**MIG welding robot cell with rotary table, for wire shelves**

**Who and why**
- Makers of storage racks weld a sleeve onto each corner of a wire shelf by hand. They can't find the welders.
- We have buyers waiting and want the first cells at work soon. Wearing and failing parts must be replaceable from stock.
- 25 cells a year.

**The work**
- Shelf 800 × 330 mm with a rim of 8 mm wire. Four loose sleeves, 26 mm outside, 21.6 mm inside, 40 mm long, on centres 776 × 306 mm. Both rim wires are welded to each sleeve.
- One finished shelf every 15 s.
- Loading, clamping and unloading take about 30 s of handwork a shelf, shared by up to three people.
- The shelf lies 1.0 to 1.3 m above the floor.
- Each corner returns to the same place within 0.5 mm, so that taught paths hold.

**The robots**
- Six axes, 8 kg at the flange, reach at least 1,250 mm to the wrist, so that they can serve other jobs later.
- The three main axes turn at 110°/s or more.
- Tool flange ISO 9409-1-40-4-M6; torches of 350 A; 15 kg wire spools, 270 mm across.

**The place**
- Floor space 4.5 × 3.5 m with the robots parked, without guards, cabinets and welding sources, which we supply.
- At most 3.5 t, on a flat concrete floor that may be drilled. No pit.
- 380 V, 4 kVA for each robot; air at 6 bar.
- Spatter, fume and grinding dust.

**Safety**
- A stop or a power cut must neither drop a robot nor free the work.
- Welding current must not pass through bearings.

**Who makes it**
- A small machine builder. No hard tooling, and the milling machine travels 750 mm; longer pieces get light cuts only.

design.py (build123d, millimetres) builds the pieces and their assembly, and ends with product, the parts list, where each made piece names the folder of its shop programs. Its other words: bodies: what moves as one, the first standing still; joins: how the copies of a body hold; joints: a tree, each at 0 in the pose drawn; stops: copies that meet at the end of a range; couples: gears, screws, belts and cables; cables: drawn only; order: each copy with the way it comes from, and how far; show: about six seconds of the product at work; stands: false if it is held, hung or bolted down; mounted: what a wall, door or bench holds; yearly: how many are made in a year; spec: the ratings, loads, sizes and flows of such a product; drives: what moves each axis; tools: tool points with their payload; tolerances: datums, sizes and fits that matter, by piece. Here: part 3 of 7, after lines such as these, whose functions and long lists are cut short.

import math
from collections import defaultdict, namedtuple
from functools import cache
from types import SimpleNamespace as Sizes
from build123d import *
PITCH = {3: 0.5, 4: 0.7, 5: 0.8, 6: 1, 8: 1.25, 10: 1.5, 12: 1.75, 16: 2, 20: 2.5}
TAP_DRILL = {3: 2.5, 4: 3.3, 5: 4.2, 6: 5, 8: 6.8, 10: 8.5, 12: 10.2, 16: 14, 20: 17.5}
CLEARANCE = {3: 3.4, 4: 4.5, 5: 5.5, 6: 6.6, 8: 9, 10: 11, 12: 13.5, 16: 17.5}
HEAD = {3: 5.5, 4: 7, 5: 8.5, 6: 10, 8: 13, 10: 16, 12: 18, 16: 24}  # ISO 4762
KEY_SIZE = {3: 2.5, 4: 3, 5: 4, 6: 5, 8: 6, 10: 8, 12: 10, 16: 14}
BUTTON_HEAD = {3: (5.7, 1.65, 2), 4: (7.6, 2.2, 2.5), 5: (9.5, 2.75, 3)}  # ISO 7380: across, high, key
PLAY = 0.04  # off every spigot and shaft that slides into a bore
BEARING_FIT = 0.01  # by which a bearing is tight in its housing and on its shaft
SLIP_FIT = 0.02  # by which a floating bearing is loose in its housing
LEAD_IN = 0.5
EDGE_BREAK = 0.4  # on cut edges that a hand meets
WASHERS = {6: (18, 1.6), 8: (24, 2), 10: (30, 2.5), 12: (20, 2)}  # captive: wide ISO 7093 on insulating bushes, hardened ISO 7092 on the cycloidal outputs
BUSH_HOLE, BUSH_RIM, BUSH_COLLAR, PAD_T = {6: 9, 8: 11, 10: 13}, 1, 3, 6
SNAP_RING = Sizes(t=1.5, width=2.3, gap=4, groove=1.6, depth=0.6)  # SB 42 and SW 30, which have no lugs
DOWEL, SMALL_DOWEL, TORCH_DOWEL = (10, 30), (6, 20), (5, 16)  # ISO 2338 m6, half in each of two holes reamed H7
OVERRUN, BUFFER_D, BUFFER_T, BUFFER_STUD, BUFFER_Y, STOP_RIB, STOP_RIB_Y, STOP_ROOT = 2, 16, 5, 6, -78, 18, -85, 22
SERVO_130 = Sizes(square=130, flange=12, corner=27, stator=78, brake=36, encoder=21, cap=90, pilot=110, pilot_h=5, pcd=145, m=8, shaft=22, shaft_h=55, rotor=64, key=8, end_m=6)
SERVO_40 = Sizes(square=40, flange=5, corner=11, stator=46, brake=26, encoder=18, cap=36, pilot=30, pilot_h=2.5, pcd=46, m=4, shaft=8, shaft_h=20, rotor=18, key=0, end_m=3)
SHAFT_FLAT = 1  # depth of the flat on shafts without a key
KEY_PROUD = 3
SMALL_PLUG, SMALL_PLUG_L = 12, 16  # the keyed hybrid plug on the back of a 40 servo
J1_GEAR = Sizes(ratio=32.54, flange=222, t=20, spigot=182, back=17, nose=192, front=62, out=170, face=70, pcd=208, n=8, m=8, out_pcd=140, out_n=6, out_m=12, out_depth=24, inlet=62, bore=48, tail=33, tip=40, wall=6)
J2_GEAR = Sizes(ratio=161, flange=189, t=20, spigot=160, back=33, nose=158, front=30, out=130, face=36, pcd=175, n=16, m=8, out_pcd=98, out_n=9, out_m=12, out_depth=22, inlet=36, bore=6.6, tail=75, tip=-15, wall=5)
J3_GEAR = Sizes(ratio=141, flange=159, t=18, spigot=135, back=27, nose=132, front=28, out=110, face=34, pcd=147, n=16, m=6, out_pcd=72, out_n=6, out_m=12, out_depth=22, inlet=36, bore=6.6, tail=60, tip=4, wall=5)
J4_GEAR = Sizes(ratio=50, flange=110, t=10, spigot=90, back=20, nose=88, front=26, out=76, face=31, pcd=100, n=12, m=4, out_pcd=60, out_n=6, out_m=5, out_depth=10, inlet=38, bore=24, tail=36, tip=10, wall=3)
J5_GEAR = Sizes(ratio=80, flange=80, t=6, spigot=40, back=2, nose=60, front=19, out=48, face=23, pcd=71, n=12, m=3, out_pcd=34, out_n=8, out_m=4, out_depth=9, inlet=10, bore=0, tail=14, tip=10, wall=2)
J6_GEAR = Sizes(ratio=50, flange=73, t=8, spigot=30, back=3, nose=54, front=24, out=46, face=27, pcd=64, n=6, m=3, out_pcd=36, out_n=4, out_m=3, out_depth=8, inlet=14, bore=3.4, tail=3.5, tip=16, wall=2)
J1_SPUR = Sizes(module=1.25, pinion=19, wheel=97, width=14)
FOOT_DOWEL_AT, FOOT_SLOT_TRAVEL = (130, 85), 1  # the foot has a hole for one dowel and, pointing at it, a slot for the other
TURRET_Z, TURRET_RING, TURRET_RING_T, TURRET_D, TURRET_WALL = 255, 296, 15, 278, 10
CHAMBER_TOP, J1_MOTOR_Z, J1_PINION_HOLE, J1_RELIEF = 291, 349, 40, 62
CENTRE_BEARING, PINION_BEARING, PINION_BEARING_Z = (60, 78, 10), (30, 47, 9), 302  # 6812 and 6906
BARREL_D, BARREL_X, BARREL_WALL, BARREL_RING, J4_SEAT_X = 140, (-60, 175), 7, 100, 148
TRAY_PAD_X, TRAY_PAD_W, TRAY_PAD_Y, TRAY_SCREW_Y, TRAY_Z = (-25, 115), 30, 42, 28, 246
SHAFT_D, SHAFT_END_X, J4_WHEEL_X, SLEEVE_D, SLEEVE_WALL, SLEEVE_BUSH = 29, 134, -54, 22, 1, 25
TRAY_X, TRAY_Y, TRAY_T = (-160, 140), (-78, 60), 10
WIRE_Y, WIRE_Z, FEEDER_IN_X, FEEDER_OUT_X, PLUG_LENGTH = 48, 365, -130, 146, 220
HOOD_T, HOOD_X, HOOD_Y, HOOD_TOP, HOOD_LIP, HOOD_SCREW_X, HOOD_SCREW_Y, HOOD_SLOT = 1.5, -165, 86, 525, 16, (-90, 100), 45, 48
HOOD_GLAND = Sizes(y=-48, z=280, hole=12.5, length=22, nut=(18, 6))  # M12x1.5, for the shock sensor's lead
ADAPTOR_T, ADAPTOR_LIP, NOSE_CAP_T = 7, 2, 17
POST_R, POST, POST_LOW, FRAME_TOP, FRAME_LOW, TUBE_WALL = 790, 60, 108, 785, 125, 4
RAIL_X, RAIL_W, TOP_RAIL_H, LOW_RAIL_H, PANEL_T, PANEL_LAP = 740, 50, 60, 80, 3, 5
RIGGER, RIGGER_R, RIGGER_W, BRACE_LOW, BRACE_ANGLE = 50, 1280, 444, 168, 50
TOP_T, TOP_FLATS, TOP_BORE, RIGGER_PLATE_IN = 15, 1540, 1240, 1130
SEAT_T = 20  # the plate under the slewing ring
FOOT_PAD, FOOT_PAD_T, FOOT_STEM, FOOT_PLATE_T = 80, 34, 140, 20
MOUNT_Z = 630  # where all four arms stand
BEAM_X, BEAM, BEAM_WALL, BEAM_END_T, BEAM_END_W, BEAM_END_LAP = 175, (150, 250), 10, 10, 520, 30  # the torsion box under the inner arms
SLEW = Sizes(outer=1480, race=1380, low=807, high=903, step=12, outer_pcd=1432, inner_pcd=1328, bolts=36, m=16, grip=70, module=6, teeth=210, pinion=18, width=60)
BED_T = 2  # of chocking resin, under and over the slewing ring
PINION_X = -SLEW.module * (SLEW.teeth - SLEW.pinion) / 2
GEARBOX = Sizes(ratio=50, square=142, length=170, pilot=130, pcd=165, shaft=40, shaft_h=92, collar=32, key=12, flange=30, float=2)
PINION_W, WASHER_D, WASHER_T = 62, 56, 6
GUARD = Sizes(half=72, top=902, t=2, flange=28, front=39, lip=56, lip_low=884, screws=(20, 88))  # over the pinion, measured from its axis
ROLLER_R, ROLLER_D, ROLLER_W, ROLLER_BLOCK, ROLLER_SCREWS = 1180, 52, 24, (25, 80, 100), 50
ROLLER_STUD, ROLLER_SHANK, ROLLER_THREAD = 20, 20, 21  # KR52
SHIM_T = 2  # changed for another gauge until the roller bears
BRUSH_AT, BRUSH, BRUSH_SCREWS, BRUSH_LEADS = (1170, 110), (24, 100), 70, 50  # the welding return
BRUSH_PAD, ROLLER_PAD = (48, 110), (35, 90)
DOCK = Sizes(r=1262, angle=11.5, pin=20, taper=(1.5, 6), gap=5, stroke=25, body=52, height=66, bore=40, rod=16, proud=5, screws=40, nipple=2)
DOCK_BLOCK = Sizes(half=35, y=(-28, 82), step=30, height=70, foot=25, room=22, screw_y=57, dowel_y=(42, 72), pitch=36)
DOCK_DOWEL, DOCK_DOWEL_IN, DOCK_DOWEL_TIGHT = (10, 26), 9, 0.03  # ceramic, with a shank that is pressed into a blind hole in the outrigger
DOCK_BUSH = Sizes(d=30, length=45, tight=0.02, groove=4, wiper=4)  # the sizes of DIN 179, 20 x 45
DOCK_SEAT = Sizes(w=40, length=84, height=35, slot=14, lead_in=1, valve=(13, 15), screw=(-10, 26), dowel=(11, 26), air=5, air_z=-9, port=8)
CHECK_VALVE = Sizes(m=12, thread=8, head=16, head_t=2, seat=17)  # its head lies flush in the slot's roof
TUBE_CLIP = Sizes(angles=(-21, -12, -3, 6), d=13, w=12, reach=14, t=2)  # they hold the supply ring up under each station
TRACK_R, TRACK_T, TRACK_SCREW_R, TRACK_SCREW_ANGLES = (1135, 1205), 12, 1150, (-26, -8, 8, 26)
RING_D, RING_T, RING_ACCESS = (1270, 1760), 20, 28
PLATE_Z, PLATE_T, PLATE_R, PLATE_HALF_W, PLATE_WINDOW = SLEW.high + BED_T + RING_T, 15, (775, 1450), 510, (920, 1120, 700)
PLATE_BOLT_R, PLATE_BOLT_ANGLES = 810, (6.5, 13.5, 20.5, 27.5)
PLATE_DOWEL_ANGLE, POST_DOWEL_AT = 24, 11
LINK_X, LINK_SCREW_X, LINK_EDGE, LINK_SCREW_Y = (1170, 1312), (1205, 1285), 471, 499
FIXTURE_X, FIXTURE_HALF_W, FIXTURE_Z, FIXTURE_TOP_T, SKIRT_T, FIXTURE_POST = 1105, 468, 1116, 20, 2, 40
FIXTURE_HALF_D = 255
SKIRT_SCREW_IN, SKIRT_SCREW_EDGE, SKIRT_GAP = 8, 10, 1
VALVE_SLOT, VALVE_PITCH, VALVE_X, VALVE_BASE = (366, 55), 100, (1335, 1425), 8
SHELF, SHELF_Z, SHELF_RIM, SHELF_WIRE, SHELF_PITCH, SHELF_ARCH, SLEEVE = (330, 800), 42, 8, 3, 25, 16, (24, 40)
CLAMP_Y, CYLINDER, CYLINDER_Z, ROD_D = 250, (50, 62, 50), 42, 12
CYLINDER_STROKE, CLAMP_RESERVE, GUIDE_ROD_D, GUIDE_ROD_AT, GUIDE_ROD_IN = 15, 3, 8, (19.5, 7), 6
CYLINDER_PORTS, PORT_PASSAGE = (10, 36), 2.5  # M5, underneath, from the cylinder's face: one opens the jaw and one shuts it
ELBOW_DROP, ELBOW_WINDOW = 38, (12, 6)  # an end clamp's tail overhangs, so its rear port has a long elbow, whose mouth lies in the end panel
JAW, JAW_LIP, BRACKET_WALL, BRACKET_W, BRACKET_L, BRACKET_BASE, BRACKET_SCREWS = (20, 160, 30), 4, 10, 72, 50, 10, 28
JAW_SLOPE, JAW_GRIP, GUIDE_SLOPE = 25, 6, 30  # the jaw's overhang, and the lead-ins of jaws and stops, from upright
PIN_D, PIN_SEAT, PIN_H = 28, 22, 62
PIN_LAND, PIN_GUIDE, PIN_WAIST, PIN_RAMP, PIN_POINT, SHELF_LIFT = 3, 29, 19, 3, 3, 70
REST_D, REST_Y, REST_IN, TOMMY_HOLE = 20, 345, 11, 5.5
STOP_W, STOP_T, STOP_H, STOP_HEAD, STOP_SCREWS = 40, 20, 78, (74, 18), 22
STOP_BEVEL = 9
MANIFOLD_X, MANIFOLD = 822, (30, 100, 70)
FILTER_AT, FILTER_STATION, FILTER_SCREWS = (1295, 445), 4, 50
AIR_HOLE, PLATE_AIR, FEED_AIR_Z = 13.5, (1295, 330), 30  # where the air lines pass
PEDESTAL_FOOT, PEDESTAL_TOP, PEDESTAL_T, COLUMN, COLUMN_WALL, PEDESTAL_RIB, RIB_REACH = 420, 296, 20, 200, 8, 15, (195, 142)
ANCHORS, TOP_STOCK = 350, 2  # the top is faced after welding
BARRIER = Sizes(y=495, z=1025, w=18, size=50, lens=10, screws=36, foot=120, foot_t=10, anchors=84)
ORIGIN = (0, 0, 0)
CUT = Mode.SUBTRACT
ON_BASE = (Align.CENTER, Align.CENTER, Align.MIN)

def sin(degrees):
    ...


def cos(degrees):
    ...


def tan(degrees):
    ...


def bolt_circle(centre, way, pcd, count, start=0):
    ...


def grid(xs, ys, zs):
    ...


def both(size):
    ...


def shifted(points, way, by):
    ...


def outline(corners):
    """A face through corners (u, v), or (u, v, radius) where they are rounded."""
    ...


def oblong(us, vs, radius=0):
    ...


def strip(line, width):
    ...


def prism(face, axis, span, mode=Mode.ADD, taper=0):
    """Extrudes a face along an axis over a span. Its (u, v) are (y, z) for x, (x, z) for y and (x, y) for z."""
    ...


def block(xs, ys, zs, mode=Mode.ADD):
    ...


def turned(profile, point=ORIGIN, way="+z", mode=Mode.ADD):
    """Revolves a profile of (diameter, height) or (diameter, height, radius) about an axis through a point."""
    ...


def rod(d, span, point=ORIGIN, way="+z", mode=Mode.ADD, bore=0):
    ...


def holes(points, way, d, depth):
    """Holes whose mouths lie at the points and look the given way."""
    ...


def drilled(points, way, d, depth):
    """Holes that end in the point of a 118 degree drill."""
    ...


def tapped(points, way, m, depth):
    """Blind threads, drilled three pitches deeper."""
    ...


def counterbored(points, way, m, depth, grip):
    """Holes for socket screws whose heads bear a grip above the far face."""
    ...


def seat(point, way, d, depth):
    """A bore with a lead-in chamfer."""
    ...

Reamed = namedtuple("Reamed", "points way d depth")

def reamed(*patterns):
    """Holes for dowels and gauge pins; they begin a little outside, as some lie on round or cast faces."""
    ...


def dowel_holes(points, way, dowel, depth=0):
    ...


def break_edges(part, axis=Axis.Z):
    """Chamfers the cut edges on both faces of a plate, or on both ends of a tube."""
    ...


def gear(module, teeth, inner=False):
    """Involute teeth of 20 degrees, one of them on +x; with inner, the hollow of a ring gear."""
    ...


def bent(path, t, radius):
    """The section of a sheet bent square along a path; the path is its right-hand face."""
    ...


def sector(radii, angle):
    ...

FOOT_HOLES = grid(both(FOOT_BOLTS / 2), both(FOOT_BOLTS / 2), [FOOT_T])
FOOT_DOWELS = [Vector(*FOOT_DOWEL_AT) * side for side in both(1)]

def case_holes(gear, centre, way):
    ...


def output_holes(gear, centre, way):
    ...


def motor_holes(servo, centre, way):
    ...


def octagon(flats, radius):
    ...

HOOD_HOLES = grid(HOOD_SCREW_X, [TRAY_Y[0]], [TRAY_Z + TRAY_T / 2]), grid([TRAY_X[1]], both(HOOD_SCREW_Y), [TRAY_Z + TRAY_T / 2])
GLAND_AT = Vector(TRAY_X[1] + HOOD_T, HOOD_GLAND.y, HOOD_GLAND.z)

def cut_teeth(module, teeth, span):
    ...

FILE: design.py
def make_feeder_hood():
    """Right wall, roof with a lip, and front wall; open to the left and behind. In the elbow's frame."""
    wall, front, low, bend = TRAY_Y[0] - HOOD_T, TRAY_X[1] + HOOD_T, TRAY_Z - 2, 2 * HOOD_T
    with BuildPart() as part:
        prism(bent([(HOOD_Y, HOOD_TOP - HOOD_LIP), (HOOD_Y, HOOD_TOP), (wall, HOOD_TOP), (wall, low)], HOOD_T, HOOD_T), "x", (HOOD_X, front - bend - 1))
        prism(bent([(HOOD_X, wall), (front, wall), (front, HOOD_Y - bend)], HOOD_T, HOOD_T), "z", (low, HOOD_TOP - bend - 1))
        prism(strip(((WIRE_Y, WIRE_Z), (HOOD_Y + HOOD_SLOT, WIRE_Z)), HOOD_SLOT), "x", (TRAY_X[1], front), CUT)
        cut_faces = part.faces().filter_by(lambda face: face.area < HOOD_T * face.outer_wire().length / 2)
        chamfer(cut_faces.edges().filter_by(lambda edge: edge.length > HOOD_T + EDGE_BREAK), EDGE_BREAK)
        holes(HOOD_HOLES[0], "+y", CLEARANCE[4], HOOD_T)
        holes(HOOD_HOLES[1], "-x", CLEARANCE[4], HOOD_T)
        holes([GLAND_AT], "+x", HOOD_GLAND.hole, HOOD_T)
    return part.part


# ---------------------------------------------------------------- the table's base and the pedestals
RAIL_FACE = RAIL_X + RAIL_W / 2
PANEL_FACE = RAIL_FACE + PANEL_T
RIGGER_Z = FRAME_TOP - RIGGER
TOP_Z, SEAT_Z = FRAME_TOP + TOP_T, FRAME_TOP + SEAT_T
RIGGER_Y = (RIGGER_W - RIGGER) / 2
ROLLER_Z = PLATE_Z - TRACK_T - ROLLER_D / 2
ROLLER_BLOCK_X = ROLLER_R + ROLLER_W / 2 + 1
ROLLER_HOLES = grid([ROLLER_BLOCK_X + ROLLER_BLOCK[0] / 2], both(ROLLER_SCREWS / 2), [FRAME_TOP])
BRUSHES = [Pos(BRUSH_AT[0], y, TOP_Z) for y in both(BRUSH_AT[1])]
BRUSH_HOLES = grid([0], both(BRUSH_SCREWS / 2), [0])
DOCK_AT = Pos(DOCK.r * cos(DOCK.angle), -DOCK.r * sin(DOCK.angle), TOP_Z)
DOCK_HOLES = grid(both(DOCK_BLOCK.pitch / 2), [DOCK_BLOCK.screw_y], [0])
DOCK_DOWELS = grid([0], DOCK_BLOCK.dowel_y, [0])
DOCK_CYLINDER_HOLES = [Vector(side, side) * DOCK.screws / 2 for side in both(1)]
DOCK_TIP = PLATE_Z - TOP_Z - PAD_T - DOCK_SEAT.height - DOCK.gap - DOCK.nipple
DOCK_TRAVEL = DOCK.gap + DOCK_SEAT.slot
DOCK_BUSH_Z = DOCK_BLOCK.height - DOCK_BUSH.wiper - DOCK_BUSH.length
DOCK_NIPPLE = Vector(DOCK_BLOCK.half, 0, DOCK_BUSH_Z + DOCK_BUSH.length / 2)
FRAME_EARTH = Vector(PINION_X + 85, 60, SEAT_Z)

GUARD_HOLES = grid([PINION_X + GUARD.screws[0]], both(GUARD.screws[1]), [SEAT_Z])
GEARBOX_HOLES = bolt_circle((PINION_X, 0, FRAME_TOP), "+z", GEARBOX.pcd, 4)
SLEW_OUTER_HOLES = bolt_circle((0, 0, SLEW.low), "+z", SLEW.outer_pcd, SLEW.bolts, 180 / SLEW.bolts)
SLEW_INNER_HOLES = bolt_circle((0, 0, SLEW.high), "+z", SLEW.inner_pcd, SLEW.bolts)
BEAM_END_Y = RAIL_X - RAIL_W / 2 - BEAM_END_T


def spots(places, points):
    return [(place * Pos(p)).position for place in places for p in points]


OUTRIGGER_REAMED = [dowel_holes(spots([DOCK_AT], DOCK_DOWELS), "+z", DOCK_DOWEL, DOCK_DOWEL_IN + 1)]
PEDESTAL_TOP_REAMED = [dowel_holes(shifted(FOOT_DOWELS, "+z", PEDESTAL_T), "+z", DOWEL, PEDESTAL_T)]
ROLLER_BLOCK_REAMED = [Reamed([(0, 0, ROLLER_Z - TOP_Z - PAD_T - SHIM_T)], "-x", ROLLER_STUD, ROLLER_BLOCK[0])]
DOCK_BLOCK_REAMED = [dowel_holes(DOCK_DOWELS, "-z", DOCK_DOWEL, DOCK_DOWEL[1] - DOCK_DOWEL_IN - PAD_T + 2)]


def between_posts(x):
    """Half the free width of a side of the octagon, at x from its centre."""
    return (x * sin(22.5) - POST / 2) / cos(22.5)


# Sawn box sections along x: width, height, wall, length and the mitres of both ends
Tube = namedtuple("Tube", "w h wall length start end", defaults=(0, 0))
TUBES = {
    "post": Tube(POST, POST, TUBE_WALL, FRAME_TOP - POST_LOW),
    "top_rail": Tube(RAIL_W, TOP_RAIL_H, TUBE_WALL, 2 * between_posts(RAIL_X), 22.5, -22.5),
    "low_rail": Tube(RAIL_W, LOW_RAIL_H, TUBE_WALL, 2 * between_posts(RAIL_X), 22.5, -22.5),
    "outrigger_arm": Tube(RIGGER, RIGGER, TUBE_WALL, RIGGER_R - RIGGER - RAIL_FACE),
    "outrigger_bar": Tube(RIGGER, RIGGER, TUBE_WALL, RIGGER_W),
    "brace": Tube(RIGGER, RIGGER, TUBE_WALL, (RIGGER_Z - BRACE_LOW) / sin(BRACE_ANGLE), BRACE_ANGLE, BRACE_ANGLE - 90),
    "deck_beam": Tube(*BEAM, BEAM_WALL, 2 * BEAM_END_Y),
    "column": Tube(COLUMN, COLUMN, COLUMN_WALL, MOUNT_Z - 2 * PEDESTAL_T),
    "barrier_post": Tube(RIGGER, RIGGER, TUBE_WALL, BARRIER.z + BARRIER.size / 2 - BARRIER.foot_t),
}


def box_section(tube):
    w, h, wall = tube.w / 2, tube.h / 2, tube.wall
    with BuildPart() as part:
        prism(oblong(both(w), both(h), 1.5 * wall), "x", (-2 * w, tube.length + 2 * w))
        prism(oblong(both(w - wall), both(h - wall), 0.5 * wall), "x", (-2 * w, tube.length + 2 * w), CUT)
        for x, mitre, way in ((0, tube.start, 1), (tube.length, tube.end, -1)):
            split(bisect_by=Plane((x, 0, 0), z_dir=(way * cos(mitre), -way * sin(mitre), 0)))
    return part.part


def make_post():
    return box_section(TUBES["post"])


def make_top_rail():
    return box_section(TUBES["top_rail"])


def make_low_rail():
    return box_section(TUBES["low_rail"])


def make_outrigger_arm():
    return box_section(TUBES["outrigger_arm"])


def make_outrigger_bar():
    with BuildPart() as part:
        add(box_section(TUBES["outrigger_bar"]))
        break_edges(part, Axis.X)
    return part.part


def make_brace():
    return box_section(TUBES["brace"])


def make_deck_beam():
    return box_section(TUBES["deck_beam"])


def make_beam_end():
    """Takes the beam's twist into a low and a top rail; drawn upright in x and y."""
    with BuildPart() as part:
        prism(oblong(both(BEAM_END_W / 2), (FRAME_LOW + LOW_RAIL_H - BEAM_END_LAP, FRAME_TOP - TOP_RAIL_H + BEAM_END_LAP), 10), "z", (0, BEAM_END_T))
        break_edges(part)
        holes([(BEAM_X, MOUNT_Z - PEDESTAL_T - BEAM[1] / 2, 0)], "-z", 30, BEAM_END_T)  # vents the beam
    return part.part


def make_column():
    return box_section(TUBES["column"])


def make_foot_plate():
    with BuildPart() as part:
        prism(oblong(both(POST / 2), both(POST / 2), 6), "z", (0, FOOT_PLATE_T))
        holes([ORIGIN], "-z", 20, FOOT_PLATE_T)
    return part.part


def make_base_panel():
    with BuildPart() as part:
        block(both(between_posts(RAIL_FACE)), (FRAME_LOW, FRAME_TOP - TOP_RAIL_H + PANEL_LAP), (0, PANEL_T))
        break_edges(part)
    return part.part


def make_top_plate():
    """Carries the slewing ring, and the table's drive on a tongue. The gearbox floats in its hole until the backlash is set."""
    with BuildPart() as part:
        prism(octagon(TOP_FLATS, 0), "z", (FRAME_TOP, SEAT_Z))
        rod(TOP_BORE, (FRAME_TOP, SEAT_Z), mode=CUT)
        prism(oblong((-SLEW.race / 2, PINION_X + 100), both(110), 30), "z", (FRAME_TOP, SEAT_Z))
        break_edges(part)
        holes([(PINION_X, 0, SEAT_Z)], "+z", GEARBOX.pilot + GEARBOX.float, SEAT_T)
        holes(GEARBOX_HOLES, "-z", 10, SEAT_T)
        holes(shifted(SLEW_OUTER_HOLES, "-z", BED_T), "+z", SLEW.m, SEAT_T)
        holes([FRAME_EARTH, *GUARD_HOLES], "+z", 5, SEAT_T)
    return part.part


def make_outrigger_plate():
    inner, half = TOP_FLATS / 2, RIGGER_W / 2
    side = [(RIGGER_PLATE_IN, half - RIGGER, 10), (inner, half - RIGGER), (inner, half), (RIGGER_R, half, 3)]
    with BuildPart() as part:
        prism(outline(side + [(c[0], -c[1], *c[2:]) for c in reversed(side)]), "z", (FRAME_TOP, TOP_Z))
        break_edges(part)
        holes(ROLLER_HOLES, "-z", BUSH_HOLE[10], TOP_T)
        holes(spots(BRUSHES, BRUSH_HOLES), "+z", BUSH_HOLE[8], TOP_T)
        holes(spots([DOCK_AT], DOCK_HOLES), "+z", 10, TOP_T)
        reamed(*OUTRIGGER_REAMED)
    return part.part


def make_brush_pad():
    """With the bushes round its screws, it keeps the welding return off the frame."""
    across, along = BRUSH_PAD
    with BuildPart() as part:
        prism(oblong(both(across / 2), both(along / 2), 4), "z", (0, PAD_T))
        holes(BRUSH_HOLES, "-z", CLEARANCE[8], PAD_T)
    return part.part


def make_roller_pad():
    """With the bushes round the block's screws, it keeps the welding current out of the roller, which runs on the live track."""
    across, along = ROLLER_PAD
    with BuildPart() as part:
        prism(oblong(both(across / 2), both(along / 2), 4), "z", (0, PAD_T))
        holes(grid([0], both(ROLLER_SCREWS / 2), [0]), "-z", CLEARANCE[10], PAD_T)
    return part.part


def make_dock_shim():
    """Chosen from gauges of 4 to 8, so that the pin seats after its 19 at the middling station; it also keeps the welding current out of the pin."""
    with BuildPart() as part:
        prism(oblong(both(DOCK_BLOCK.half + 3), (DOCK_BLOCK.step, DOCK_BLOCK.y[1] + 3), 4), "z", (0, PAD_T))
        holes(DOCK_HOLES + DOCK_DOWELS, "-z", CLEARANCE[10], PAD_T)
    return part.part


def make_dock_block():
    """Holds the pin's hardened bush, its wiper and its grease nipple, beside a foot for the screws; z = 0 on the shim."""
    (back, front), top = DOCK_BLOCK.y, (0, 0, DOCK_BLOCK.height)
    with BuildPart() as part:
        block(both(DOCK_BLOCK.half), (back, front), (0, DOCK_BLOCK.foot))
        block(both(DOCK_BLOCK.half), (back, DOCK_BLOCK.step), (0, DOCK_BLOCK.height))
        seat(top, "+z", DOCK_BUSH.d, DOCK_BLOCK.height - DOCK_BUSH_Z)
        holes([top], "+z", DOCK_BLOCK.room, DOCK_BLOCK.height)
        holes(DOCK_HOLES, "-z", BUSH_HOLE[10], DOCK_BLOCK.foot)
        tapped(DOCK_CYLINDER_HOLES, "-z", 5, 16)
        holes([DOCK_NIPPLE], "+x", TAP_DRILL[6], DOCK_BLOCK.half)
        holes([DOCK_NIPPLE], "+x", 6, 9)
        reamed(*DOCK_BLOCK_REAMED)
    return part.part


def stud(m, length, z=0):
    """The profile of a stud under a shoulder at z, with its relief."""
    core, relief = TAP_DRILL[m] - 0.6, 2 * PITCH[m]
    return [(0, z - length), (m - 1.6, z - length), (m, z + 0.8 - length), (m, z - relief), (core, z - relief), (core, z)]


DOCK_STUD, DOCK_PIN_WEB, DOCK_PIN_THREAD = 12, 10, 10


def dock_pin_profile(d):
    draw, length = DOCK.taper
    return [*stud(10, DOCK_STUD, DOCK.proud), (d, DOCK.proud), (d, DOCK_TIP - length + (DOCK.pin - PLAY - d) / 2 * length / draw), (DOCK.pin - 2 * draw, DOCK_TIP), (0, DOCK_TIP)]


def make_dock_pin():
    """The servo stops the table within its backlash and lets go while the taper enters.

    The air comes up through the cylinder's hollow rod and through the pin, whose stud takes thread sealant
    """
    with BuildPart() as part:
        turned(dock_pin_profile(DOCK.pin - PLAY))
        drilled([(0, 0, DOCK_TIP)], "+z", TAP_DRILL[10], DOCK_TIP - DOCK.proud - DOCK_PIN_WEB)
        holes([(0, 0, DOCK_TIP)], "+z", 10, DOCK_PIN_THREAD)
        holes([(0, 0, DOCK.proud - DOCK_STUD)], "-z", DOCK_SEAT.air, DOCK_STUD + DOCK_PIN_WEB)
    return part.part


def make_roller_block():
    length, width, height = ROLLER_BLOCK
    with BuildPart() as part:
        block((0, length), both(width / 2), (0, height))
        reamed(*ROLLER_BLOCK_REAMED)
        tapped(grid([length / 2], both(ROLLER_SCREWS / 2), [0]), "-z", 10, 21)
    return part.part


def make_roller_shim():
    length, width, _ = ROLLER_BLOCK
    with BuildPart() as part:
        prism(oblong((0, length), both(width / 2), 2), "z", (0, SHIM_T))
        holes(grid([length / 2], both(ROLLER_SCREWS / 2), [0]), "-z", CLEARANCE[10], SHIM_T)
    return part.part


TABLE_TIP_D = SLEW.module * (SLEW.pinion + 2)
TABLE_PINION = [(GEARBOX.shaft + 1, 0), (TABLE_TIP_D, 0), (TABLE_TIP_D, PINION_W), (GEARBOX.shaft, PINION_W), (GEARBOX.shaft, LEAD_IN)]
KEYWAY_TO = GEARBOX.shaft / 2 + 3.3  # DIN 6885


def make_table_pinion():
    with BuildPart() as part:
        turned(TABLE_PINION)
        cut_teeth(SLEW.module, SLEW.pinion, (0, PINION_W))
        block((0, KEYWAY_TO), both(GEARBOX.key / 2), (0, PINION_W), CUT)
    return part.part


def make_pinion_washer():
    with BuildPart() as part:
        rod(WASHER_D, (0, WASHER_T), bore=CLEARANCE[12])
    return part.part


def make_pinion_guard():
    """Keeps fingers and spatter out of the mesh; its lip reaches over the ring's teeth."""
    t, inside, roof = GUARD.t, GUARD.half - GUARD.t, GUARD.top - GUARD.t
    side, lip = [(GUARD.half + GUARD.flange, SEAT_Z), (inside, SEAT_Z), (inside, roof)], PINION_X - GUARD.lip
    with BuildPart() as part:
        prism(bent([(-y, z) for y, z in side] + side[::-1], t, t), "x", (lip, PINION_X + inside - t - 1))
        prism(bent([(lip, roof), (PINION_X + inside, roof), (PINION_X + inside, SEAT_Z + 1)], t, t), "y", both(inside - t - 1))
        block((lip, PINION_X - GUARD.front), both(GUARD.half + GUARD.flange), (SEAT_Z, GUARD.lip_low), CUT)
        holes(GUARD_HOLES, "-z", CLEARANCE[5], t)
    return part.part


def make_pedestal_foot():
    with BuildPart() as part:
        prism(oblong(both(PEDESTAL_FOOT / 2), both(PEDESTAL_FOOT / 2), 3), "z", (0, PEDESTAL_T))
        break_edges(part)
        holes(grid(both(ANCHORS / 2), both(ANCHORS / 2), [0]), "-z", CLEARANCE[16], PEDESTAL_T)
        holes([ORIGIN], "-z", 30, PEDESTAL_T)  # vents the column
    return part.part


def make_pedestal_top():
    """The seat of an arm, on a pedestal or on the beam in the table."""
    with BuildPart() as part:
        prism(oblong(both(PEDESTAL_TOP / 2), both(PEDESTAL_TOP / 2), 6), "z", (0, PEDESTAL_T))
        holes([(p.X, p.Y, 0) for p in FOOT_HOLES], "-z", 16, PEDESTAL_T)
        reamed(*PEDESTAL_TOP_REAMED)
    return part.part


def make_barrier_foot():
    with BuildPart() as part:
        prism(oblong(both(BARRIER.foot / 2), both(BARRIER.foot / 2), 3), "z", (0, BARRIER.foot_t))
        break_edges(part)
        holes(grid(both(BARRIER.anchors / 2), both(BARRIER.anchors / 2), [0]), "-z", CLEARANCE[10], BARRIER.foot_t)
    return part.part


def make_barrier_post():
    with BuildPart() as part:
        add(box_section(TUBES["barrier_post"]))
        break_edges(part, Axis.X)
        holes([(BARRIER.z - BARRIER.foot_t + side, 0, RIGGER / 2) for side in both(BARRIER.screws / 2)], "+z", 4, TUBE_WALL)
    return part.part


def make_pedestal_rib():
    height = TUBES["column"].length
    with BuildPart() as part:
        prism(outline([(COLUMN / 2, 0), (RIB_REACH[0], 0), (RIB_REACH[1], height), (COLUMN / 2, height)]), "z", (0, PEDESTAL_RIB))
        break_edges(part)
    return part.part


# ---------------------------------------------------------------- ring and fixtures
PLATE_TOP = PLATE_Z + PLATE_T
TOP_HALF = FIXTURE_HALF_D - SKIRT_T, FIXTURE_HALF_W - SKIRT_T
POST_AT = [half - FIXTURE_POST / 2 for half in TOP_HALF]
POST_H = FIXTURE_Z - FIXTURE_TOP_T - PLATE_TOP
SKIRT_SCREW_Z = PLATE_TOP + SKIRT_SCREW_EDGE + 2, FIXTURE_Z - SKIRT_SCREW_EDGE
SKIRT_SCREW_AT = [at - SKIRT_SCREW_IN for at in POST_AT]
LONG_SKIRT_HOLES = [(y, z) for y in both(SKIRT_SCREW_AT[1]) for z in SKIRT_SCREW_Z] + [(0, SKIRT_SCREW_Z[1])]
END_SKIRT_HOLES = [(x, z) for x in both(SKIRT_SCREW_AT[0]) for z in SKIRT_SCREW_Z]
polar = lambda r, angle, z=0: Vector(r * cos(angle), r * sin(angle), z)
PLATE_BOLTS = [polar(PLATE_BOLT_R, side * a, PLATE_TOP) for a in PLATE_BOLT_ANGLES for side in both(1)]
PLATE_DOWELS = [polar(PLATE_BOLT_R, a, PLATE_Z) for a in both(PLATE_DOWEL_ANGLE)]
STATIONS = [Rot(Z=60 * k) for k in range(6)]
DOCK_SOCKET = Rot(Z=30 - DOCK.angle) * Pos(DOCK.r, 0, PLATE_Z)
SEAT_HOLES, SEAT_DOWELS = [grid([x], both(y), [0]) for x, y in (DOCK_SEAT.screw, DOCK_SEAT.dowel)]
TUBE_CLIPS, CLIP_HOLE = [Rot(Z=a) * Pos(DOCK.r, 0, PLATE_Z) for a in TUBE_CLIP.angles], Vector(TUBE_CLIP.reach, 0)
TRACK_HOLES = [polar(TRACK_SCREW_R, a, PLATE_Z - TRACK_T) for a in TRACK_SCREW_ANGLES]
link_y = lambda x, edge: (x * sin(30) - edge) / cos(30)
LINK_HOLES = [Vector(x, side * link_y(x, LINK_SCREW_Y), PLATE_TOP + PLATE_T) for x in LINK_SCREW_X for side in both(1)]
POST_HOLES = grid([FIXTURE_X + side * POST_AT[0] for side in both(1)], both(POST_AT[1]), [PLATE_Z])
POST_DOWELS = [Vector(POST_AT[0] + POST_DOWEL_AT, POST_AT[1] + POST_DOWEL_AT) * side for side in both(1)]  # from a fixture's middle
VALVE_HOLES = grid([VALVE_X[1] - 14], both(VALVE_PITCH), [PLATE_TOP])
MANIFOLD_HOLES = grid([MANIFOLD_X], both(MANIFOLD[1] / 2 - 8), [PLATE_TOP])
FILTER_HOLES = grid([FILTER_AT[0]], [FILTER_AT[1] + side * FILTER_SCREWS / 2 for side in both(1)], [PLATE_Z])
PIN_AT = [size / 2 - SLEEVE[0] / 2 for size in SHELF]
# Places on a fixture's top, from its middle. A clamp's origin is on the shelf's rim, and it pushes along its x
CLAMPS = [Pos(side * SHELF[0] / 2, y) * Rot(Z=90 + 90 * side) for side in both(1) for y in both(CLAMP_Y)] + [Pos(0, side * SHELF[1] / 2) * Rot(Z=-90 * side) for side in both(1)]
# The inner clamps and one end clamp are the datum: they stand further back and shut at the end of their stroke, at 6 bar.
# The others press the panel against them at 5 bar, with stroke in reserve. All stand open until the cell starts work
RESERVES = (0, 0, CLAMP_RESERVE, CLAMP_RESERVE, 0, CLAMP_RESERVE)
BRACKETS = [place * Pos(X=reserve - CLAMP_RESERVE) for place, reserve in zip(CLAMPS, RESERVES)]
PINS = grid(both(PIN_AT[0]), both(PIN_AT[1]), [0])
RESTS = grid(both(SHELF[0] / 2 - SHELF_RIM / 2), both(REST_Y), [0]) + spots(CLAMPS, [(REST_IN, 0)])
STOPS = [Pos(p.X, math.copysign(SHELF[1] / 2 + 3 + STOP_T / 2, p.Y)) * Rot(Z=180 * (p.X > 0)) for p in PINS]
JAW_BACK = JAW_LIP - JAW[0]
BRACKET_FACE = JAW_BACK - CYLINDER_STROKE + CLAMP_RESERVE - 1
CYLINDER_FACE = BRACKET_FACE - BRACKET_WALL
ROD_PORT, CAP_PORT = [Vector(CYLINDER_FACE - x, 0, CYLINDER_Z - CYLINDER[1] / 2) for x in CYLINDER_PORTS]
SIDE_BRACKETS, END_BRACKETS, ELBOW_Z = BRACKETS[:4], BRACKETS[4:], CAP_PORT.Z - ELBOW_DROP
STRAIGHT_PORTS = spots(BRACKETS, [ROD_PORT]) + spots(SIDE_BRACKETS, [CAP_PORT])
BRACKET_HOLES = grid([ROD_PORT.X], both(BRACKET_SCREWS / 2), [0])
CYLINDER_HOLES = [Vector(CYLINDER_FACE, side * 17, CYLINDER_Z + side * 21) for side in both(1)]
GUIDE_RODS = lambda x: [Vector(x, side * GUIDE_ROD_AT[0], CYLINDER_Z - side * GUIDE_ROD_AT[1]) for side in both(1)]
CLAMP_VALVES = (1, 1, 2, 2, 0, 3)
STOP_HOLES = grid(both(STOP_SCREWS / 2), [0], [0])
RING_REAMED = [dowel_holes(spots(STATIONS, PLATE_DOWELS), "+z", DOWEL, RING_T)]
STATION_REAMED = [dowel_holes(PLATE_DOWELS, "-z", DOWEL, PLATE_T), dowel_holes(spots([DOCK_SOCKET], SEAT_DOWELS) + spots([Pos(FIXTURE_X, 0, PLATE_Z)], POST_DOWELS), "-z", SMALL_DOWEL, PLATE_T)]
POST_REAMED = [dowel_holes([(POST_DOWEL_AT, POST_DOWEL_AT, z)], way, SMALL_DOWEL) for z, way in ((0, "-z"), (POST_H, "+z"))]
FIXTURE_TOP_REAMED = [dowel_holes(POST_DOWELS, "+z", SMALL_DOWEL, FIXTURE_TOP_T)]
DOCK_SOCKET_REAMED = [dowel_holes(SEAT_DOWELS[:1], "+z", SMALL_DOWEL)]
JAW_REAMED = [Reamed(GUIDE_RODS(JAW_BACK), "-x", GUIDE_ROD_D, GUIDE_ROD_IN + 1)]


def on_station(points):
    """Holes of the pieces that bridge two stations, as they fall on one station plate."""
    return [p.rotate(Axis.Z, -math.copysign(30, p.Y)) for p in points]


def make_ring_plate():
    with BuildPart() as part:
        rod(RING_D[1], (PLATE_Z - RING_T, PLATE_Z), bore=RING_D[0])
        break_edges(part)
        holes(shifted(SLEW_INNER_HOLES, "+z", BED_T), "-z", CLEARANCE[SLEW.m], RING_T)
        holes([(SLEW.outer_pcd / 2, 0, PLATE_Z)], "+z", RING_ACCESS, RING_T)  # turned over each screw of the outer race
        holes(shifted(spots(STATIONS, PLATE_BOLTS), "-z", PLATE_T), "+z", 16, RING_T)
        reamed(*RING_REAMED)
    return part.part


def make_station_plate():
    flat = lambda points: [(p.X, p.Y, PLATE_Z) for p in points]
    with BuildPart() as part:
        prism(sector(PLATE_R, 29.9), "z", (PLATE_Z, PLATE_TOP))
        block((0, PLATE_R[1] + 1), both(PLATE_HALF_W), (PLATE_Z, PLATE_TOP), Mode.INTERSECT)
        fillet(part.edges().filter_by(Axis.Z), 2)
        prism(oblong(PLATE_WINDOW[:2], both(PLATE_WINDOW[2] / 2), 30), "z", (PLATE_Z, PLATE_TOP), CUT)
        break_edges(part)
        holes(flat(PLATE_BOLTS), "-z", CLEARANCE[16], PLATE_T)
        holes([(*PLATE_AIR, PLATE_Z)], "-z", AIR_HOLE, PLATE_T)
        holes(POST_HOLES + spots([DOCK_SOCKET], SEAT_HOLES), "-z", CLEARANCE[8], PLATE_T)
        holes(flat(on_station(LINK_HOLES)), "-z", 10, PLATE_T)
        holes(flat(on_station(TRACK_HOLES)), "-z", 8, PLATE_T)
        holes(flat(VALVE_HOLES + MANIFOLD_HOLES + FILTER_HOLES + spots(TUBE_CLIPS, [CLIP_HOLE])), "-z", 6, PLATE_T)
        reamed(*STATION_REAMED)
    return part.part


SEAT_ROOF = DOCK_SEAT.slot - DOCK_SEAT.height


def make_dock_socket():
    """It hangs from z = 0. Its slot runs outward, so that the pin sets the table's angle only; the supply ring runs through it.

    The slot's flanks and their lead-ins are hardened, and the flanks ground. Like an arm's foot, it has a hole for one dowel and
    a small slot for the other, so that a socket from stock fits
    """
    low, half = -DOCK_SEAT.height, DOCK.pin / 2
    flank = [(half + DOCK_SEAT.lead_in * tan(GUIDE_SLOPE), low), (half, low + DOCK_SEAT.lead_in), (half, SEAT_ROOF)]
    with BuildPart() as part:
        block(both(DOCK_SEAT.w / 2), both(DOCK_SEAT.length / 2), (low, 0))
        prism(outline(flank + [(-y, z) for y, z in reversed(flank)]), "x", both(DOCK_SEAT.w), CUT)
        holes([(0, 0, SEAT_ROOF)], "-z", TAP_DRILL[CHECK_VALVE.m], DOCK_SEAT.valve[1])
        holes([(0, 0, SEAT_ROOF)], "-z", CHECK_VALVE.m, DOCK_SEAT.valve[0])
        holes([(0, 0, SEAT_ROOF)], "-z", CHECK_VALVE.seat, CHECK_VALVE.head_t)
        tapped(SEAT_HOLES, "+z", 8, 13)
        for side, way in ((1, "+y"), (-1, "-y")):
            port = [(0, side * DOCK_SEAT.length / 2, DOCK_SEAT.air_z)]
            holes(port, way, DOCK_SEAT.air, DOCK_SEAT.length / 2)
            holes(port, way, 6, DOCK_SEAT.port)
        prism(strip([(SEAT_DOWELS[1].X, SEAT_DOWELS[1].Y + by) for by in both(FOOT_SLOT_TRAVEL)], SMALL_DOWEL[0] + SLIP_FIT), "z", (0, -SMALL_DOWEL[1] / 2 - 2), CUT)
        reamed(*DOCK_SOCKET_REAMED)
    return part.part


def make_link_plate():
    with BuildPart() as part:
        prism(outline([(x, side * link_y(x, LINK_EDGE), 3) for side, xs in ((-1, LINK_X), (1, LINK_X[::-1])) for x in xs]), "z", (PLATE_TOP, PLATE_TOP + PLATE_T))
        break_edges(part)
        holes(LINK_HOLES, "+z", CLEARANCE[10], PLATE_T)
    return part.part


def make_track():
    with BuildPart() as part:
        prism(sector(TRACK_R, 29.98), "z", (PLATE_Z - TRACK_T, PLATE_Z))
        break_edges(part)
        holes(TRACK_HOLES, "-z", CLEARANCE[8], TRACK_T)
    return part.part


def make_fixture_post():
    half = FIXTURE_POST / 2
    with BuildPart() as part:
        block(both(half), both(half), (0, POST_H))
        tapped([ORIGIN], "-z", 8, 17)
        tapped([(0, 0, POST_H)], "+z", 8, 17)
        tapped([(half, -SKIRT_SCREW_IN, SKIRT_SCREW_Z[0] - PLATE_TOP)], "+x", 4, 7.5)
        tapped([(-SKIRT_SCREW_IN, half, SKIRT_SCREW_Z[0] - PLATE_TOP)], "+y", 4, 7.5)
        reamed(*POST_REAMED)
    return part.part


def make_fixture_top():
    """Its upper face lies at z = 0."""
    edge = -SKIRT_SCREW_EDGE
    with BuildPart() as part:
        block(both(TOP_HALF[0]), both(TOP_HALF[1]), (-FIXTURE_TOP_T, 0))
        counterbored(grid(both(POST_AT[0]), both(POST_AT[1]), [0]), "+z", 8, FIXTURE_TOP_T, 11)
        holes(spots(BRACKETS, BRACKET_HOLES) + spots(STOPS, STOP_HOLES), "+z", CLEARANCE[6], FIXTURE_TOP_T)
        holes(PINS + RESTS, "+z", 8, FIXTURE_TOP_T)
        holes(shifted(STRAIGHT_PORTS, "-z", ROD_PORT.Z), "+z", AIR_HOLE, FIXTURE_TOP_T)
        reamed(*FIXTURE_TOP_REAMED)
        for side, sign in ((1, "+"), (-1, "-")):
            tapped(grid([side * TOP_HALF[0]], (0, *both(SKIRT_SCREW_AT[1])), [edge]), sign + "x", 4, 7.5)
            tapped(grid(both(SKIRT_SCREW_AT[0]), [side * TOP_HALF[1]], [edge]), sign + "y", 4, 7.5)
    return part.part


def skirt(half, screws, slot=None):
    """A yellow side panel, drawn upright in x and y."""
    with BuildPart() as part:
        block(both(half), (PLATE_TOP + SKIRT_GAP, FIXTURE_Z), (0, SKIRT_T))
        if slot:
            prism(oblong(both(slot[0] / 2), (PLATE_Z, PLATE_TOP + slot[1]), 2), "z", (0, SKIRT_T), CUT)
        break_edges(part)
        holes([(u, v, 0) for u, v in screws], "-z", CLEARANCE[4], SKIRT_T)
    return part.part


def make_outer_panel():
    return skirt(FIXTURE_HALF_W, LONG_SKIRT_HOLES, VALVE_SLOT)


def make_inner_panel():
    return skirt(FIXTURE_HALF_W, LONG_SKIRT_HOLES, (AIR_HOLE, FEED_AIR_Z + AIR_HOLE / 2))


def make_end_panel():
    """Its window lets the elbow in, and then up into its thread."""
    width, rise = ELBOW_WINDOW
    with BuildPart() as part:
        add(skirt(TOP_HALF[0] - 0.3, END_SKIRT_HOLES))
        prism(strip([(0, FIXTURE_Z + ELBOW_Z - drop) for drop in (0, rise)], width), "z", (0, SKIRT_T), CUT)
    return part.part


def make_clamp_bracket():
    """A wall for the cylinder between two rounded cheeks, on a base with a hole and a notch for its two fittings."""
    back, top, inside = BRACKET_FACE - BRACKET_L, CYLINDER_Z + CYLINDER[1] / 2, CYLINDER[0] / 2 + 1
    with BuildPart() as part:
        prism(outline([(back, 0), (BRACKET_FACE, 0), (BRACKET_FACE, top), (back + 10, top, 30), (back, BRACKET_BASE + 8, 6)]), "y", both(BRACKET_W / 2))
        prism(oblong(both(inside), (BRACKET_BASE, 2 * top), 7), "x", (back, CYLINDER_FACE), CUT)
        holes([(BRACKET_FACE, 0, CYLINDER_Z)], "+x", ROD_D + 2, BRACKET_WALL)
        holes(GUIDE_RODS(BRACKET_FACE), "+x", GUIDE_ROD_D + 1, BRACKET_WALL)
        counterbored(shifted(CYLINDER_HOLES, "+x", BRACKET_WALL), "+x", 5, BRACKET_WALL, 4.5)
        holes(BRACKET_HOLES, "-z", 6, BRACKET_BASE)
        holes([(ROD_PORT.X, 0, 0)], "-z", AIR_HOLE, BRACKET_BASE)
        block((back, CAP_PORT.X + AIR_HOLE / 2), both(AIR_HOLE / 2), (0, BRACKET_BASE), CUT)
    return part.part


JAW_TOUCH = Vector(SHELF_RIM / 2 * (1 - cos(JAW_SLOPE)), 0, SHELF_Z + SHELF_RIM / 2 * sin(JAW_SLOPE))
JAW_TIP = Vector(JAW_LIP, 0, JAW_TOUCH.Z + (JAW_LIP - JAW_TOUCH.X) / tan(JAW_SLOPE))


def make_clamp_jaw():
    """Its overhanging face presses the rim inward and down onto the rest pins, and its top leads the panel in. The cylinder's guide rods keep it level."""
    low, top = CYLINDER_Z - JAW[2] / 2, CYLINDER_Z + JAW[2] / 2
    face = [(JAW_LIP - (JAW_TIP.Z - low) * tan(JAW_SLOPE), low), (JAW_LIP, JAW_TIP.Z), (JAW_LIP - (top - JAW_TIP.Z) * tan(GUIDE_SLOPE), top)]
    with BuildPart() as part:
        prism(outline([(JAW_BACK, low), *face, (JAW_BACK, top)]), "y", both(JAW[1] / 2))
        counterbored([(JAW_LIP, 0, CYLINDER_Z)], "+x", 6, JAW[0], JAW_GRIP)
        reamed(*JAW_REAMED)
    return part.part


def corner_stop_outline():
    half, (head, head_h) = STOP_W / 2, STOP_HEAD
    return outline([(-half, 0), (half, 0), (half, STOP_H - head_h, 6), (head - half, STOP_H - head_h, 3), (head - half, STOP_H, 3), (-half, STOP_H, 6)])


def make_corner_stop():
    """Guides the shelf down onto its pins; its head lies along the shelf's end, and is bevelled on both sides to serve either hand."""
    with BuildPart() as part:
        prism(corner_stop_outline(), "y", both(STOP_T / 2))
        for side in both(1):
            split(bisect_by=Plane((0, side * (STOP_T / 2 - STOP_BEVEL), STOP_H), z_dir=(0, -side * cos(GUIDE_SLOPE), -sin(GUIDE_SLOPE))))
        tapped(STOP_HOLES, "-z", 6, 12)
    return part.part


PIN_TIP, PIN_STUD = SLEEVE[0] - 2.6, 16
REST_H, WAIST_Z = SHELF_Z - SHELF_RIM / 2, (PIN_SEAT + PIN_LAND, PIN_SEAT + PIN_GUIDE - PIN_LAND)
REST_PIN = [*stud(8, PIN_STUD), (REST_D, 0), (REST_D, REST_H - 1), (REST_D - 2, REST_H), (0, REST_H)]
CORNER_PIN = [*stud(8, PIN_STUD), (PIN_D, 0), (PIN_D, PIN_SEAT), (PIN_TIP, PIN_SEAT), (PIN_TIP, WAIST_Z[0]), (PIN_WAIST, WAIST_Z[0] + PIN_RAMP), (PIN_WAIST, WAIST_Z[1] - PIN_RAMP), (PIN_TIP, WAIST_Z[1]),
              (PIN_TIP, PIN_SEAT + PIN_GUIDE), (PIN_POINT, PIN_H), (0, PIN_H)]


def make_corner_pin():
    """Its point finds a sleeve, and two lands, one under and one over the rims, hold it upright within 0.4 degrees.

    Once the shelf is lifted by a land's height, the waist between them lets it tilt without jamming
    """
    with BuildPart() as part:
        turned(CORNER_PIN)
        holes([(PIN_D / 2, 0, PIN_SEAT / 2)], "+x", TOMMY_HOLE, PIN_D)
    return part.part


def make_rest_pin():
    """Carries the wire panel and takes the welding current back: each arc is struck on the clamped rim, and then led onto the sleeve."""
    with BuildPart() as part:
        turned(REST_PIN)
        holes([(REST_D / 2, 0, PIN_SEAT / 2)], "+x", TOMMY_HOLE, REST_D)
    return part.part


# ---------------------------------------------------------------- bought pieces
def make_screw(m, length):
    """ISO 4762."""
    with BuildPart() as part:
        turned([(0, -length), (m, -length), (m, 0), (HEAD[m], 0), (HEAD[m], 0.9 * m), (HEAD[m] - 0.2 * m, m), (0, m)])
        with BuildSketch(Plane.XY.offset(m)):
            RegularPolygon(KEY_SIZE[m] / 2, 6, major_radius=False)
        extrude(amount=-m / 2, mode=CUT)
    return part.part


def make_washer_screw(m, length):
    """ISO 4762 with a captive washer, whose underside lies at z = 0."""
    across, t = WASHERS[m]
    with BuildPart() as part:
        add(Pos(Z=t) * make_screw(m, length))
        rod(across, (0, t))
    return part.part

def make_dowel(d, length):
    """ISO 2338."""
    with BuildPart() as part:
        turned([(0, 0), (0.8 * d, 0), (d, 0.1 * d), (d, length - 0.1 * d), (0.8 * d, length), (0, length)])
    return part.part


def make_buffer():
    with BuildPart() as part:
        turned([(0, -BUFFER_STUD), (5, -BUFFER_STUD), (5, 0), (BUFFER_D, 0), (BUFFER_D, BUFFER_T, 1), (0, BUFFER_T)])
    return part.part


def make_bearing(size, ring):
    bore, outside, width = size
    middle, gap = (bore + outside) / 2, 0.025 * ring
    race = [(middle + 2 * gap, 0), (middle + 2 * gap, width / 3 - gap), (middle + 2 + 2 * gap, width / 3 - gap)]
    with BuildPart() as part:
        turned([(outside if ring > 0 else bore, 0), *race, *[(d, width - z) for d, z in reversed(race)], (outside if ring > 0 else bore, width)])
    return part.part


def make_ceramic_dowel():
    (d, length), shank = DOCK_DOWEL, DOCK_DOWEL[0] + DOCK_DOWEL_TIGHT
    with BuildPart() as part:
        turned([(0, 0), (d - 2, 0), (shank, 1), (shank, DOCK_DOWEL_IN), (d, DOCK_DOWEL_IN), (d, length - 1), (d - 2, length), (0, length)])
    return part.part


def make_snap_ring(outside):
    """As it lies in its groove."""
    with BuildPart() as part:
        rod(outside, (0, SNAP_RING.t), bore=outside - 2 * SNAP_RING.width)
        block((0, outside), both(SNAP_RING.gap / 2), (0, SNAP_RING.t), CUT)
    return part.part


def make_button_screw(m, length):
    """ISO 7380."""
    head, high, key = BUTTON_HEAD[m]
    with BuildPart() as part:
        turned([(0, -length), (m, -length), (m, 0), (head, 0), (head, 0.15 * high), (0.9 * head, 0.4 * high), (head / 2, high), (0, high)])
        with BuildSketch(Plane.XY.offset(high)):
            RegularPolygon(key / 2, 6, major_radius=False)
        extrude(amount=-high / 2, mode=CUT)
    return part.part


def make_ring(outside, inside, low, high):
    """Set screws, standoffs, seals and the brakes of servos."""
    with BuildPart() as part:
        rod(outside, (low, high), bore=inside)
    return part.part


def hexagon(flats):
    return outline([(flats / 2 / cos(30) * cos(60 * k), flats / 2 / cos(30) * sin(60 * k)) for k in range(6)])


def make_nut(m, flats, height):
    with BuildPart() as part:
        prism(hexagon(flats), "z", (0, height))
        holes([ORIGIN], "-z", m, height)
    return part.part


def brake_room(servo):
    """Diameter, and where it starts and ends."""
    return 1.45 * servo.rotor, -servo.stator - servo.brake + servo.flange / 2, -servo.stator - servo.flange / 4


def make_servo(servo):
    """The housing with the stator, both bearings and the power plug, if any, which looks to +x."""
    half, rear, bolts = servo.square / 2, -servo.stator - servo.brake, bolt_circle(ORIGIN, "+z", servo.pcd, 4, 45)
    eight = [Vector(half, side * (half - servo.corner)).rotate(Axis.Z, a) for a in range(0, 360, 90) for side in both(1)]
    room, low, high = brake_room(servo)
    with BuildPart() as part:
        prism(oblong(both(half), both(half), servo.square / 10), "z", (-servo.flange, 0))
        prism(outline([(p.X * 0.97, p.Y * 0.97) for p in eight]), "z", (-servo.stator, -servo.flange))
        prism(outline([(p.X, p.Y, servo.square / 12) for p in eight]), "z", (rear + servo.flange, -servo.stator))
        turned([(0, rear), (0.93 * servo.square, rear), (0.98 * servo.square, rear + servo.flange), (0, rear + servo.flange)])
        rod(servo.pilot - PLAY, (0, servo.pilot_h))
        if servo is SERVO_130:
            for angle in range(0, 360, 90):  # cooling ribs
                with Locations(*[Rot(Z=angle) * Pos(half - 2, y, -servo.stator) for y in (-26, 0, 26)]):
                    Box(4, 8, servo.stator - servo.flange, align=ON_BASE)
        if servo is not SERVO_40:
            rod(servo.square / 4.5, (half - 3, half + servo.square / 8), (0, 0, -servo.stator - 12), "+x")
        holes(shifted(bolts, "-z", servo.flange), "+z", HEAD[servo.m] + servo.m / 2 - 1, servo.stator + servo.brake)
        holes(motor_holes(servo, ORIGIN, "+z"), "+z", CLEARANCE[servo.m], servo.flange)
        rod(servo.shaft + 0.05, (rear, servo.pilot_h), mode=CUT)
        rod(servo.rotor + 1, (4 - servo.stator - 0.05, -servo.flange + 0.05), mode=CUT)
        rod(room, (low, high), mode=CUT)
    return part.part


def make_servo_rotor(servo):
    tail, radius = -servo.stator - servo.brake - servo.encoder / 2, servo.shaft / 2
    with BuildPart() as part:
        rod(servo.shaft - 0.02, (tail, servo.shaft_h))
        rod(servo.rotor, (4 - servo.stator, -servo.flange))
        if servo.key:
            block((0, radius + KEY_PROUD), both(servo.key / 2 - 0.01), (servo.pilot_h + 6, servo.shaft_h - 3))
        else:
            block((radius - SHAFT_FLAT, radius), both(radius), (servo.pilot_h + 1, servo.shaft_h), CUT)
        if servo.end_m:
            holes([(0, 0, servo.shaft_h)], "+z", servo.end_m, 3 * servo.end_m)
    return part.part


def make_servo_brake(servo):
    room, low, high = brake_room(servo)
    return make_ring(room, servo.shaft + 1, low, high)


def make_servo_encoder(servo):
    face = -servo.stator - servo.brake
    end = face - servo.encoder
    with BuildPart() as part:
        turned([(0, end), (servo.cap - 3, end, servo.cap / 16), (servo.cap, face), (servo.shaft + 1, face), (servo.shaft + 1, face - servo.encoder / 2 - 1), (0, face - servo.encoder / 2 - 1)])
        if servo is SERVO_40:
            rod(SMALL_PLUG, (-SMALL_PLUG / 2, SMALL_PLUG_L), (0, 0, end - 1), "+x")
        else:
            rod(16, (servo.cap / 2 - 5, servo.cap / 2 + 12), (0, 0, face - servo.encoder / 2), "+x")
            for lug in bolt_circle((0, 0, face), "-z", servo.cap + 3, 4, 45):  # the cap's screws, on their lugs
                turned([(0, 0), (10, 0), (10, 5), (6, 5), (6, 8), (0, 8)], lug, "-z")
    return part.part


def carrier_span(unit):
    """The carrier's bearing rim inside the case: diameter, from, to."""
    return (unit.out + unit.nose) / 2, -unit.back + 2 * unit.wall + 1, unit.front - unit.wall


def make_reducer_case(unit):
    rim, low, high = carrier_span(unit)
    rim, floor = min(rim, unit.spigot - 8) if low < 0 else rim, unit.wall - unit.back
    with BuildPart() as part:
        turned([(0, -unit.back), (unit.spigot - 1, -unit.back), (unit.spigot - PLAY, LEAD_IN - unit.back), (unit.spigot - PLAY, 0), (unit.flange, 0), (unit.flange, unit.t), (unit.nose - PLAY, unit.t), (unit.nose - PLAY, unit.front - LEAD_IN), (unit.nose - 1, unit.front), (0, unit.front)])
        turned([(0, -unit.back), (unit.inlet + 0.05, -unit.back), (unit.inlet + 0.05, floor), (unit.inlet + 9, floor), (unit.inlet + 9, low), (rim, low), (rim, high), (min(unit.out, rim - 4) + 0.05, high), (min(unit.out, rim - 4) + 0.05, unit.front), (0, unit.front)], mode=CUT)
        holes(case_holes(unit, ORIGIN, "-z"), "-z", CLEARANCE[unit.m], unit.t)
    return part.part


def make_reducer_output(unit):
    rim, low, high = carrier_span(unit)
    rim = min(rim, unit.spigot - 8) if low < 0 else rim
    neck = min(unit.out, rim - 4) - PLAY
    with BuildPart() as part:
        turned([(unit.inlet + 1, low + 0.03), (rim - 0.05, low + 0.03), (rim - 0.05, high - 0.03), (neck, high - 0.03), (neck, unit.front + 0.5), *[(unit.out - PLAY, unit.front + 0.5)] * (neck < unit.out - 1), (unit.out - PLAY, unit.face - LEAD_IN), (unit.out - 1, unit.face), (unit.inlet + 1, unit.face)])
        holes(output_holes(unit, (0, 0, unit.face), "+z"), "+z", unit.out_m, unit.out_depth)
    return part.part


def make_reducer_input(unit):
    """The input gear of a cycloidal unit, or the wave generator of a strain wave unit."""
    floor = unit.wall - unit.back
    with BuildPart() as part:
        rod(unit.inlet - 0.02, (-unit.tail, unit.tip), bore=unit.bore)
        rod(unit.inlet + 8, (floor + 0.05, carrier_span(unit)[1] - 0.05), bore=unit.inlet - 1)
        if unit is J1_GEAR:
            shoulder = TURRET_Z - CHAMBER_TOP
            prism(gear(J1_SPUR.module, J1_SPUR.wheel), "z", (-unit.tail, J1_SPUR.width - unit.tail))
            rod(CENTRE_BEARING[0] + 4, (shoulder, -unit.tail))
            rod(CENTRE_BEARING[0] + BEARING_FIT, (shoulder - CENTRE_BEARING[2], shoulder))
            rod(unit.bore, (shoulder - CENTRE_BEARING[2], 0), mode=CUT)
        if unit in (J2_GEAR, J3_GEAR):
            socket = (-unit.tail, unit.tip - END_SCREW_GRIP)
            rod(SERVO_130.shaft, socket, mode=CUT)
            block((0, SERVO_130.shaft / 2 + KEY_PROUD + 0.3), both(SERVO_130.key / 2), socket, CUT)
        if unit is J4_GEAR:
            socket, radius = (-unit.tail, SHAFT_END_X - J4_SEAT_X + 1), SHAFT_D / 2
            rod(SHAFT_D, socket, mode=CUT)
            block((radius - SHAFT_FLAT + 0.02, radius + 0.5), both(6), socket)
        if unit is J5_GEAR:
            block((unit.inlet / 2 - SHAFT_FLAT, unit.inlet), both(unit.inlet), (-unit.tail, -unit.back - 1), CUT)
        if unit is J6_GEAR:
            socket, radius = (-unit.tail, SERVO_40.shaft_h - ADAPTOR_T), SERVO_40.shaft / 2
            rod(SERVO_40.shaft, socket, mode=CUT)
            block((radius - SHAFT_FLAT + 0.02, radius + 0.5), both(radius - 1), socket)
    return part.part


END_SCREW_GRIP = 20
